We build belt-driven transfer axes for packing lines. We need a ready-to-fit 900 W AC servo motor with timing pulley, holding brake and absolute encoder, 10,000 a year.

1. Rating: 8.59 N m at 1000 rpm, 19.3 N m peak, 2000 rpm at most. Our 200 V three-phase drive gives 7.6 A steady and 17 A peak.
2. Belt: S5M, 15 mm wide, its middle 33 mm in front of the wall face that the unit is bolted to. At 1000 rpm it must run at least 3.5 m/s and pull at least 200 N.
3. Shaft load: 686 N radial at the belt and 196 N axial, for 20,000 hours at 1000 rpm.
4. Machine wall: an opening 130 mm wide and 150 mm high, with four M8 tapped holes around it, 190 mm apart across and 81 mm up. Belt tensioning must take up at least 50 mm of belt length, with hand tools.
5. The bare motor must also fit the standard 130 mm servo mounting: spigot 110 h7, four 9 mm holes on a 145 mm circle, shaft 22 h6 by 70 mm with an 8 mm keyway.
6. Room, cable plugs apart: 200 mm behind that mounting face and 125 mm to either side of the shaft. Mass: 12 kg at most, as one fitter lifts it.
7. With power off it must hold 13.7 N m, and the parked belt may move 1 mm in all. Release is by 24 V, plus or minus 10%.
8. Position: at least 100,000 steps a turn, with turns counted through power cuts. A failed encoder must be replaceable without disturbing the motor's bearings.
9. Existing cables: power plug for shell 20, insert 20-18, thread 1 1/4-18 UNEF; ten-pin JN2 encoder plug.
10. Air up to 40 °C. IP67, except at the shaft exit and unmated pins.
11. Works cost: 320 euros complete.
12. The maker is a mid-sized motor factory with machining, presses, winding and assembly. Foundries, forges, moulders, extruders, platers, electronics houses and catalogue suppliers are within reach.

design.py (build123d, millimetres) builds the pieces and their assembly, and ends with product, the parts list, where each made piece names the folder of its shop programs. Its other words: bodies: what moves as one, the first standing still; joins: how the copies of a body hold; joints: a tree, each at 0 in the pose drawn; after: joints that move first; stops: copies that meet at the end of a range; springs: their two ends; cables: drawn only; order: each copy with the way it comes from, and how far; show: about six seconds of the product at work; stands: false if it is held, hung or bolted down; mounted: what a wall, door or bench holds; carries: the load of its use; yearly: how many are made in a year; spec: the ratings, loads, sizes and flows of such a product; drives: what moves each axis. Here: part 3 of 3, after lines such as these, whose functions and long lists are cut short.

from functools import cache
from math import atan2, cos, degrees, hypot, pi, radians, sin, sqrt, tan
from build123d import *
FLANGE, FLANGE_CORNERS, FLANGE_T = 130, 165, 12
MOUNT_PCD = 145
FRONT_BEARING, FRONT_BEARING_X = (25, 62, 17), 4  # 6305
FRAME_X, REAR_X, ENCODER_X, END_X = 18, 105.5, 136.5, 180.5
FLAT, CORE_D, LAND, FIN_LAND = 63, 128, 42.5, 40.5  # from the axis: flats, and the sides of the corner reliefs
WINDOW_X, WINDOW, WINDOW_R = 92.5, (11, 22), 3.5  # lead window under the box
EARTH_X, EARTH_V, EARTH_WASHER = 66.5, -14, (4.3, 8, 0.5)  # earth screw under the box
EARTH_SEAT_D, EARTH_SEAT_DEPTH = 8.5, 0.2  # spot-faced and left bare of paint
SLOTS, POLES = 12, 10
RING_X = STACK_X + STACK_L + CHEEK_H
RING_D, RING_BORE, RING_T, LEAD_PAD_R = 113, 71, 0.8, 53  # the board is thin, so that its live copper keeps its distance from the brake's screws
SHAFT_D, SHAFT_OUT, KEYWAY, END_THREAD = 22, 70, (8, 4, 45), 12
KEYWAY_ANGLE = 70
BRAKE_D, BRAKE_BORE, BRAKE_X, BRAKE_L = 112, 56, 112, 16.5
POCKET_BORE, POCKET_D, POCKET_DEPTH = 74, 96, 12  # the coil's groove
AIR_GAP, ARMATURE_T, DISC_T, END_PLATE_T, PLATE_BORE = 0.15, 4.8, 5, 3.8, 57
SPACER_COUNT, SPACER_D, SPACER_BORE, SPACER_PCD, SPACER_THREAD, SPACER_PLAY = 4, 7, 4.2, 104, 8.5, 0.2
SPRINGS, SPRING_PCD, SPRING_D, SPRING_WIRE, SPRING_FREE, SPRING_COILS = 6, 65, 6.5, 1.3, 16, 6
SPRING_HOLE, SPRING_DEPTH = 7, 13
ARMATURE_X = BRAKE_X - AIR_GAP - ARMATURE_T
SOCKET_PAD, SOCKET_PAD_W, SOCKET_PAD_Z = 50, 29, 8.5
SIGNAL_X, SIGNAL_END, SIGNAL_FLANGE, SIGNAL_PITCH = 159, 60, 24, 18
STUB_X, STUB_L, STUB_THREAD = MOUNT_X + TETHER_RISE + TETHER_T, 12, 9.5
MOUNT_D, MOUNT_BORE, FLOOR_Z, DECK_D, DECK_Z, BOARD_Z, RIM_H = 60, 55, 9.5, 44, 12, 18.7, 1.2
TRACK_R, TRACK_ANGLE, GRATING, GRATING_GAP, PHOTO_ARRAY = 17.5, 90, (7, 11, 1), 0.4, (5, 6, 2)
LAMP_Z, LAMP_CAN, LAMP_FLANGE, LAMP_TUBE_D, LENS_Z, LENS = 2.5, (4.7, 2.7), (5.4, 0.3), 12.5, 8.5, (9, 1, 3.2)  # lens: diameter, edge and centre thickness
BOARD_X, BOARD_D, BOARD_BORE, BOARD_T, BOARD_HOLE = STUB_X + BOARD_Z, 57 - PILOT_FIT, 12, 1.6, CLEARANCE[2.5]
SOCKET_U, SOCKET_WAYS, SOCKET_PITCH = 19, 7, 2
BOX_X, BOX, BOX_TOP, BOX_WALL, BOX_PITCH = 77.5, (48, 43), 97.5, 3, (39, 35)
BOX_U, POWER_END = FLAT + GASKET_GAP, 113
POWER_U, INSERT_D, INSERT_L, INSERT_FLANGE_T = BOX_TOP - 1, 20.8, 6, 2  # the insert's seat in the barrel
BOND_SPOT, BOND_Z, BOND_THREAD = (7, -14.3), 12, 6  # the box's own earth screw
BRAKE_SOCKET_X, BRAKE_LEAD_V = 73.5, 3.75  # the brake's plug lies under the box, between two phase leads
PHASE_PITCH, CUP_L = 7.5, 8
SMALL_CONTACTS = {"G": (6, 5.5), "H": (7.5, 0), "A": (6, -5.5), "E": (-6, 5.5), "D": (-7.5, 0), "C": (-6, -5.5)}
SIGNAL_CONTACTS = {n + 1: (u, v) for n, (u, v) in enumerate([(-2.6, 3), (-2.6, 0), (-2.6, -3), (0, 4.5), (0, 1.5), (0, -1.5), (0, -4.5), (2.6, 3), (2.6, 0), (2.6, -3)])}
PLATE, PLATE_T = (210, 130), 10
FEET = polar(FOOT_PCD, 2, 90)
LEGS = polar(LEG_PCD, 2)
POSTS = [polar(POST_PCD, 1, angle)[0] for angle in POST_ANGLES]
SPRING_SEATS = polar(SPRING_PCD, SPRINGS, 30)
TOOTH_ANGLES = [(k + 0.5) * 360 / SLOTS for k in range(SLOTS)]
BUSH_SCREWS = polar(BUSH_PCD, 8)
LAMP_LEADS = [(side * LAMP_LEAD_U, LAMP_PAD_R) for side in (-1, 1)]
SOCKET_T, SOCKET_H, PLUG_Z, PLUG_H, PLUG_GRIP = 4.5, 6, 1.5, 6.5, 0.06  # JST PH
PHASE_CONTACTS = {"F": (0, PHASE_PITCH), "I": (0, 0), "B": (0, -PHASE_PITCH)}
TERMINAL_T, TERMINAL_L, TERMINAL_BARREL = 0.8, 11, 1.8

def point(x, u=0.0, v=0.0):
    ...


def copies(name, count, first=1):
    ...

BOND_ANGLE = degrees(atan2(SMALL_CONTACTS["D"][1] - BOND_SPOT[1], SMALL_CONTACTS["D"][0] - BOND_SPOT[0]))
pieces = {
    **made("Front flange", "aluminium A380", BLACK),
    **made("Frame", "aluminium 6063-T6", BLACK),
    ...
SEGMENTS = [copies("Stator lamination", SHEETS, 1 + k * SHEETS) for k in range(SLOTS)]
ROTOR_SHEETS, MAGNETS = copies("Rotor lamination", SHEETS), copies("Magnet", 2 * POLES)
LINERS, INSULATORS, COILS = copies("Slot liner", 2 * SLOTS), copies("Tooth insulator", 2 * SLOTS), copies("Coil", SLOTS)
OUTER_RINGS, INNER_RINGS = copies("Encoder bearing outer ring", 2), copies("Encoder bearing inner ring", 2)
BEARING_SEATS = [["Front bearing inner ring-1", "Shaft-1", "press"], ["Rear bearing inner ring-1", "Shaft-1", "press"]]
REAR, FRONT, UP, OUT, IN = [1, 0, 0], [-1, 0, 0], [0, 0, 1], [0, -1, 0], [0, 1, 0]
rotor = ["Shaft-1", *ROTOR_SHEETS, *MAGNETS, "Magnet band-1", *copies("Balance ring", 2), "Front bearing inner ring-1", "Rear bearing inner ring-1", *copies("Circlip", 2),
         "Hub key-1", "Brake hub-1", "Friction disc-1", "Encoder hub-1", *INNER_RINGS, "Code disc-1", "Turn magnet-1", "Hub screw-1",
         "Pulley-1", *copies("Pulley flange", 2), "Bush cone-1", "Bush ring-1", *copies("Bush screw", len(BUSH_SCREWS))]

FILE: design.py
joins = [
    # One laser seam runs down each segment's back and one down each joint; the first is listed sheet by sheet and the second at its start
    *[[a, b, "weld"] for segment in SEGMENTS for a, b in zip(segment, segment[1:])],
    *[[SEGMENTS[k - 1][0], SEGMENTS[k][0], "weld"] for k in range(SLOTS)],
    *[[segment[-1], "Frame-1", "glue"] for segment in SEGMENTS],
    ["Lead grommet-1", "Frame-1", "snap"],
    # The resin bonds coils, liners, insulators and core to each other and to the frame
    *[[insulator, SEGMENTS[k % SLOTS][0 if k < SLOTS else -1], "glue"] for k, insulator in enumerate(INSULATORS)],
    *[[liner, COILS[k // 2], "glue"] for k, liner in enumerate(LINERS)],
    *[["Winding resin-1", other, "glue"] for other in ["Frame-1", *COILS, *[segment[-1] for segment in SEGMENTS]]],
    # The insulators' pegs are also melted over the board; they are drawn straight
    *[[coil, "Connection board-1", "solder"] for coil in COILS],
    *[[sheet, "Shaft-1", "press"] for sheet in ROTOR_SHEETS + copies("Balance ring", 2)],
    *[[magnet, f"Balance ring-{1 + k // POLES}", "glue"] for k, magnet in enumerate(MAGNETS)],
    *[["Magnet band-1", magnet, "glue"] for magnet in MAGNETS],
    *BEARING_SEATS,
    ["Shaft seal-1", "Front flange-1", "press"],
    *[[circlip, "Shaft-1", "snap"] for circlip in copies("Circlip", 2)],
    ["Brake coil-1", "Brake body-1", "glue"],
    ["Brake socket-1", "Frame-1", "glue"],
    ["Power receptacle-1", "Connector box-1", "glue"],  # the bond also seals the barrel
    # The encoder's bearings are bonded under a light preload, which takes out their play
    *[[name, "Encoder base-1", "glue"] for name in ["Encoder LED-1", "Collimating lens-1", *OUTER_RINGS]],
    *[[name, "Encoder hub-1", "glue"] for name in INNER_RINGS],
    *[[bush, "Encoder base-1", "press"] for bush in copies("Lead bush", len(LAMP_LEADS))],
    # Grating and disc are set under a microscope, to 0.005 of the bearings' axis, and then bonded
    ["Grating-1", "Encoder base-1", "glue"],
    ["Code disc-1", "Encoder hub-1", "glue"],
    ["Turn magnet-1", "Code disc-1", "glue"],
    ["Photodiode array-1", "Encoder board-1", "solder"],
    ["Harness socket-1", "Encoder board-1", "solder"],
    *[[f"{name} plug-1", f"{name} socket-1", "press"] for name in ("Harness", "Brake")],  # friction locks that pull out by hand
    ["Rating label-1", "Frame-1", "glue"],
    ["Warning label-1", "Frame-1", "glue"],
    ["Encoder label-1", "Encoder cover-1", "glue"],
    *[["Pulley-1", flange, "stake"] for flange in copies("Pulley flange", 2)],
    ["Bush cone-1", "Shaft-1", "clamp"],
    ["Bush ring-1", "Pulley-1", "clamp"],
]


def put(names, way=None, travel=0, **more):
    return {"put": [names] if isinstance(names, str) else names, **({"from": way, "travel": travel} if way else {}), **more}


def outward(angle):
    return [0, cos(radians(angle)), sin(radians(angle))]


def earth_point(n, way):
    return [put(f"{name}-{n}", way, 25) for name in ("Earth washer", "Earth terminal", "Earth screw")]


def wound_segment(k):
    """A segment is stacked, insulated and wound by itself, and then slid onto its neighbour's tongue."""
    name, sheets = f"segment {k + 1}", SEGMENTS[k]
    return [{"group": name, "steps": [
        put(sheets[0]),
        *[put(sheet, REAR, 2) for sheet in sheets[1:]],
        put(INSULATORS[k], FRONT, 5),
        put(INSULATORS[k + SLOTS], REAR, 5),
        put(LINERS[2 * k], outward(TOOTH_ANGLES[k] + 90), 15),
        put(LINERS[2 * k + 1], outward(TOOTH_ANGLES[k] - 90), 15),
        put(COILS[k], in_place="wound")]},
        put(f"@{name}", REAR, 75) if k else put(f"@{name}")]


order = [
    put("Front flange-1"),
    put(["Front bearing outer ring-1", "Front bearing inner ring-1"], REAR, 25),
    put("Bearing retainer-1", REAR, 10),
    put(copies("Retainer screw", 4), REAR, 15),
    put("Front O-ring-1", REAR, 10),
    {"group": "rotor", "steps": [
        put("Shaft-1"),
        put("Balance ring-1", REAR, 125),
        *[put(sheet, REAR, 120) for sheet in ROTOR_SHEETS],
        put("Balance ring-2", REAR, 75),
        *[put(magnet, outward(KEYWAY_ANGLE + k * 360 / POLES), 15) for k, magnet in enumerate(MAGNETS)],
        put("Magnet band-1", in_place="wound"),
        put("Hub key-1", outward(KEYWAY_ANGLE), 15),
        put("Brake hub-1", REAR, 65),
        put("Circlip-2", REAR, 45),
        put(["Rear bearing outer ring-1", "Rear bearing inner ring-1"], REAR, 40)]},
    put("@rotor", REAR, 100),
    put("Circlip-1", FRONT, 80),
    put("Shaft seal-1", FRONT, 75),
    {"group": "wound frame", "steps": [
        put("Frame-1"),
        {"group": "stator", "steps": [
            *[step for k in range(SLOTS) for step in wound_segment(k)],
            put("Connection board-1", REAR, 10)]},
        put("@stator", REAR, 90),
        put("Winding resin-1", in_place="poured"),
        put("Lead grommet-1", OUT, 10),
        put("Brake socket-1", OUT, 10),
        *earth_point(1, OUT)]},
    put("@wound frame", REAR, 140),
    {"group": "rear end", "steps": [
        put("Rear housing-1"),
        put("Rear O-ring-1", FRONT, 10),
        put("Wave spring-1", FRONT, 40),
        {"group": "brake", "steps": [
            put("Brake body-1"),
            put("Brake coil-1", FRONT, 15),
            put(copies("Brake spring", SPRINGS), FRONT, 20),
            put("Armature-1", FRONT, 10),
            put(copies("Brake spacer", SPACER_COUNT), FRONT, 15),
            put("Friction disc-1", FRONT, 10),  # centred on a hexagon mandrel while the end plate is screwed down
            put("End plate-1", FRONT, 10),
            put(copies("End plate screw", SPACER_COUNT), FRONT, 25)]},
        put("@brake", FRONT, 35),
        put(copies("Brake screw", 3), REAR, 25)]},
    # The brake's plug is passed out through the grommet first and fed with 24 V, so that the disc is free while the turning hub finds it
    put("@rear end", REAR, 65),
    put(copies("Tie bolt", 4), REAR, 135),
    put("Brake plug-1", path=[[SOCKET_H - PLUG_Z + 0.2, 0, 0], [0, -10, 0]]),
    put("Box gasket-1", OUT, 10),
    {"group": "box", "steps": [
        put("Connector box-1"),
        put(["Power receptacle-1", *copies("Phase contact", len(PHASE_CONTACTS)), *copies("Small contact", len(SMALL_CONTACTS))], OUT, 30),
        *earth_point(2, IN)]},
    put("@box", OUT, 10),
    put(copies("Box screw", 4), OUT, 45),

    {"group": "encoder", "steps": [
        put("Encoder base-1"),
        put(copies("Lead bush", len(LAMP_LEADS)), REAR, 15),
        put("Encoder LED-1", FRONT, 10),
        put("Collimating lens-1", REAR, 15),
        put([OUTER_RINGS[0], INNER_RINGS[0]], FRONT, 10),
        put([OUTER_RINGS[1], INNER_RINGS[1]], REAR, 15),
        put("Grating-1", REAR, 10),
        put("Encoder hub-1", REAR, 25),
        put("Code disc-1", REAR, 10),
        put("Turn magnet-1", REAR, 10),
        {"group": "reader", "steps": [put("Encoder board-1"), put("Photodiode array-1", FRONT, 5), put("Harness socket-1", REAR, 5)]},
        put("@reader", REAR, 10),
        put(copies("Board screw", len(POSTS)), REAR, 10),
        put("Encoder tether-1", FRONT, 10),
        put(copies("Tether screw", len(LEGS)), FRONT, 10)]},
    put("@encoder", REAR, 20),
    put(copies("Base screw", len(FEET)), REAR, 35),
    put("Hub screw-1", REAR, 15),  # the angle from the disc to the rotor's poles is then measured and stored on the board
    put("Encoder O-ring-1", REAR, 35),
    put("Encoder housing-1", REAR, 35),
    put(copies("Lug screw", 4), REAR, 45),
    put("Receptacle O-ring-1", OUT, 20),
    put(["Encoder receptacle-1", *copies("Signal contact", len(SIGNAL_CONTACTS))], OUT, 25),
    put(copies("Receptacle screw", 4), OUT, 20),
    put("Harness plug-1", REAR, 20),
    put("Cover gasket-1", REAR, 10),
    put("Encoder cover-1", REAR, 10),
    put(copies("Cover screw", 4), REAR, 15),
    put(["Rating label-1", "Warning label-1"], UP, 10),
    put("Encoder label-1", REAR, 10),
    put("Tension plate-1", FRONT, 75),
    put(copies("Motor screw", 4), REAR, 155),
    {"group": "pulley", "steps": [
        put("Pulley-1"),
        put("Pulley flange-1", FRONT, 10),
        put("Pulley flange-2", REAR, 25),
        put(["Bush cone-1", "Bush ring-1"], FRONT, 25),
        put(copies("Bush screw", len(BUSH_SCREWS)), FRONT, 25)]},
    put("@pulley", FRONT, 60),
]


def wire(diameter, colour, *stops):
    return {"d": diameter, "finish": f"{colour} plastic", "through": [["frame", where, way] for where, way in stops]}


def cup(x, distance, spot):
    """The tail of a receptacle's contact."""
    return point(x + spot[0], CUP_L - distance, spot[1]), OUT


PHASE_WIRE, BRAKE_WIRE, SIGNAL_WIRE, LAMP_WIRE = 2.2, 1.4, 0.9, 0.7
PHASE_X, BRAKE_LEAD_X, BRAKE_BEND = RING_X + RING_T + PHASE_WIRE / 2, WINDOW_X + 3.9, 4.7
BRAKE_LEAD_U, BRAKE_PLUG_U = 0.1 - POCKET_D / 2 - BRAKE_BEND, -FLAT - SOCKET_T / 2
BRAKE_LEADS = {"G": BRAKE_LEAD_V + SOCKET_PITCH / 2, "H": BRAKE_LEAD_V - SOCKET_PITCH / 2}
BARREL_AXIS = EARTH_WASHER[2] + TERMINAL_BARREL  # of a ring terminal, over its seat
BOND_WAY = [cos(radians(BOND_ANGLE)), 0, sin(radians(BOND_ANGLE))]
PLUG_X, HARNESS_BEND, HARNESS_U, LAMP_LEAD_X, LAMP_BEND = BOARD_X + BOARD_T + PLUG_Z + PLUG_H, 3.5, -MOUNT_D / 2 - 2.3, STUB_X + LAMP_Z - 1, 2.3
HARNESS = [(7, "purple"), (3, "blue"), (6, "orange"), (9, "green"), (5, "brown"), (1, "black"), (4, "red")]  # receptacle pin of each way of the plug


def harness_wire(way, pin, colour):
    """From the plug over the board, down past the encoder's rim, and out through the wire way."""
    v, (along, across) = (way - SOCKET_WAYS // 2) * SOCKET_PITCH, SIGNAL_CONTACTS[pin]
    return wire(SIGNAL_WIRE, colour, (point(PLUG_X, SOCKET_U, v), REAR), (point(PLUG_X + HARNESS_BEND, SOCKET_U - HARNESS_BEND, v), OUT), (point(PLUG_X + HARNESS_BEND, -SOCKET_U, v), OUT),
                (point(SIGNAL_X + along + HARNESS_BEND, HARNESS_U, across), FRONT), (point(SIGNAL_X + along, HARNESS_U - HARNESS_BEND, across), OUT), cup(SIGNAL_X, SOCKET_PAD, (along, across)))


# Supply rails, all from the external 1.5 kW drive, which also holds the mains fuse, the overload trip, the stop circuit and the brake relay:
#   motor    200 V three-phase, up to 7.6 A steady, 17 A peak: power pins F, I, B - 1.25 mm2 leads - connection board - twelve coils in star
#   brake    24 V, 0.79 A: power pins G, H - 0.2 mm2 leads - socket and plug under the box - brake coil; it applies when the rail is cut
#   earth    power pins E and D, linked - 1.25 mm2 leads - a ring terminal on a bare seat of the frame, and one in the box
#   encoder  5 V, 0.11 A on signal pins 4, 1; 3.6 V battery on 6, 5; serial pair on 3, 7; shield on 9 - harness - encoder board - LED
cables = [
    *[wire(PHASE_WIRE, colour, (point(PHASE_X, -sqrt(LEAD_PAD_R ** 2 - spot[1] ** 2), spot[1]), OUT), (point(PHASE_X, 2 - FLAT, spot[1]), OUT), cup(BOX_X, POWER_U, spot))
      for spot, colour in zip(PHASE_CONTACTS.values(), ("red", "white", "black"))],
    *[wire(BRAKE_WIRE, "yellow", (point(BRAKE_X + 5, BRAKE_LEAD_U + BRAKE_BEND, v), OUT), (point(BRAKE_X + 5 - BRAKE_BEND, BRAKE_LEAD_U, v), FRONT),
           (point(BRAKE_LEAD_X + BRAKE_BEND, BRAKE_LEAD_U, v), FRONT), (point(BRAKE_LEAD_X, BRAKE_LEAD_U - BRAKE_BEND, v), OUT), (point(BRAKE_LEAD_X, -FLAT, v), OUT),
           (point(BRAKE_LEAD_X - BRAKE_BEND, -FLAT - BRAKE_BEND, v), FRONT), (point(BRAKE_SOCKET_X + PLUG_Z + PLUG_H, BRAKE_PLUG_U, v), FRONT)) for v in BRAKE_LEADS.values()],
    *[wire(BRAKE_WIRE, "yellow", (point(BRAKE_SOCKET_X, BRAKE_PLUG_U, v), FRONT), (point(BRAKE_SOCKET_X - BRAKE_BEND, BRAKE_PLUG_U - BRAKE_BEND, v), OUT),
           (point(BRAKE_SOCKET_X, BRAKE_PLUG_U - 2 * BRAKE_BEND, v), REAR), (point(BOX_X + SMALL_CONTACTS[pin][0], CUP_L + 6.5 - POWER_U, v), OUT), cup(BOX_X, POWER_U, SMALL_CONTACTS[pin]))
      for pin, v in BRAKE_LEADS.items()],
    wire(PHASE_WIRE, "green", (point(EARTH_X, EARTH_SEAT_DEPTH - FLAT - BARREL_AXIS, EARTH_V + TERMINAL_L), UP),
         (point(EARTH_X, EARTH_SEAT_DEPTH - FLAT - BARREL_AXIS - 8, EARTH_V + TERMINAL_L + 8), OUT), cup(BOX_X, POWER_U, SMALL_CONTACTS["E"])),
    wire(PHASE_WIRE, "green", (point(BOX_X + BOND_SPOT[0] + TERMINAL_L * BOND_WAY[0], BARREL_AXIS - BOX_U - BOND_Z, BOND_SPOT[1] + TERMINAL_L * BOND_WAY[2]), BOND_WAY),
         cup(BOX_X, POWER_U, SMALL_CONTACTS["D"])),
    wire(0.8, "green", (cup(BOX_X, POWER_U, SMALL_CONTACTS["D"])[0], IN), (point(BOX_X - 6.75, CUP_L - POWER_U + 2.85, 2.75), [0.26, 0, 0.96]), cup(BOX_X, POWER_U, SMALL_CONTACTS["E"])),
    *[harness_wire(way, pin, colour) for way, (pin, colour) in enumerate(HARNESS)],
    *[wire(LAMP_WIRE, colour, (point(LAMP_LEAD_X, u, TRACK_R + 0.25), UP), (point(LAMP_LEAD_X, u, v - LAMP_BEND), UP), (point(LAMP_LEAD_X + LAMP_BEND, u, v), REAR),
           (point(BOARD_X, u, v), REAR)) for (u, v), colour in zip(LAMP_LEADS, ("black", "red"))],
]

product = {
    "name": "AC servo motor 900 W with brake, absolute encoder, tension plate and timing pulley",
    "yearly": 10000,
    "pieces": pieces,
    "bodies": {"frame": ["Front flange-1"], "rotor": rotor, "armature": ["Armature-1"]},
    "joins": joins,
    "joints": [
        # Hot and at 21.6 V the coil pulls 1190 N at this gap, and still beats the springs when wear has made it 0.28
        {"name": "brake", "type": "slide", "on": "frame", "moves": "armature", "at": point(ARMATURE_X), "axis": REAR, "range": [0, AIR_GAP]},
        {"name": "shaft", "type": "hinge", "on": "frame", "moves": "rotor", "at": point(FRONT_BEARING_X), "axis": REAR, "after": {"brake": AIR_GAP}},
    ],
    "stops": [{"joint": "brake", "at": 0, "between": ["Armature-1", "Friction disc-1"]}, {"joint": "brake", "at": AIR_GAP, "between": ["Armature-1", "Brake body-1"]}],
    # Six springs of 98 N hold 19.8 N m on two faces at a mean radius of 42 with the lining's 0.4, and the rated 13.7 down to a friction of 0.28
    "springs": [{"copy": name, "from": ["frame", point(BRAKE_X + SPRING_DEPTH, *p)], "to": ["armature", point(BRAKE_X - AIR_GAP, *p)]}
                for name, p in zip(copies("Brake spring", SPRINGS), SPRING_SEATS)],
    # Twelve slots, ten poles, four coils in series a phase: rated torque takes 7.1 A and peak torque 17 A; 2000 rpm induces 160 V between lines
    "drives": [{"joint": "shaft", "by": ["Coil-1", "Magnet-1"], "rated": 8.59, "peak": 19.3, "speed": 12000, "brake": True}],
    "cables": cables,  # drawn as they lie, without the spare length that lets the box and the encoder housing be lifted
    "order": order,
    "show": [{"move": {"brake": AIR_GAP}, "seconds": 0.4}, {"move": {"shaft": 720}, "seconds": 2}, {"move": {"shaft": 540}, "seconds": 0.9},
             {"move": {"shaft": 630}, "seconds": 0.6}, {"move": {"shaft": 0}, "seconds": 1.7}, {"move": {"brake": 0}, "seconds": 0.4}],
    "carries": [{"on": ["Pulley-1"], "newtons": 686}],
    "stands": False,
    "mounted": ["Tension plate-1"],
    "spec": {"grams": 10000,
             "size": [SHAFT_OUT + END_X, PLATE[0] / 2 + POWER_END, FLANGE], "volts": 200, "watts": 900,
             "ip": 67,  # but for the shaft's way out and the pins of an unmated receptacle
             "mates": [["Front flange-1", f"PCD {MOUNT_PCD}"]],
             "loads": [{"joint": "shaft", "newton_metres": 19.3}, {"on": "Shaft-1", "newtons": 196, "way": REAR, "at": point(-SHAFT_OUT)}]},
}
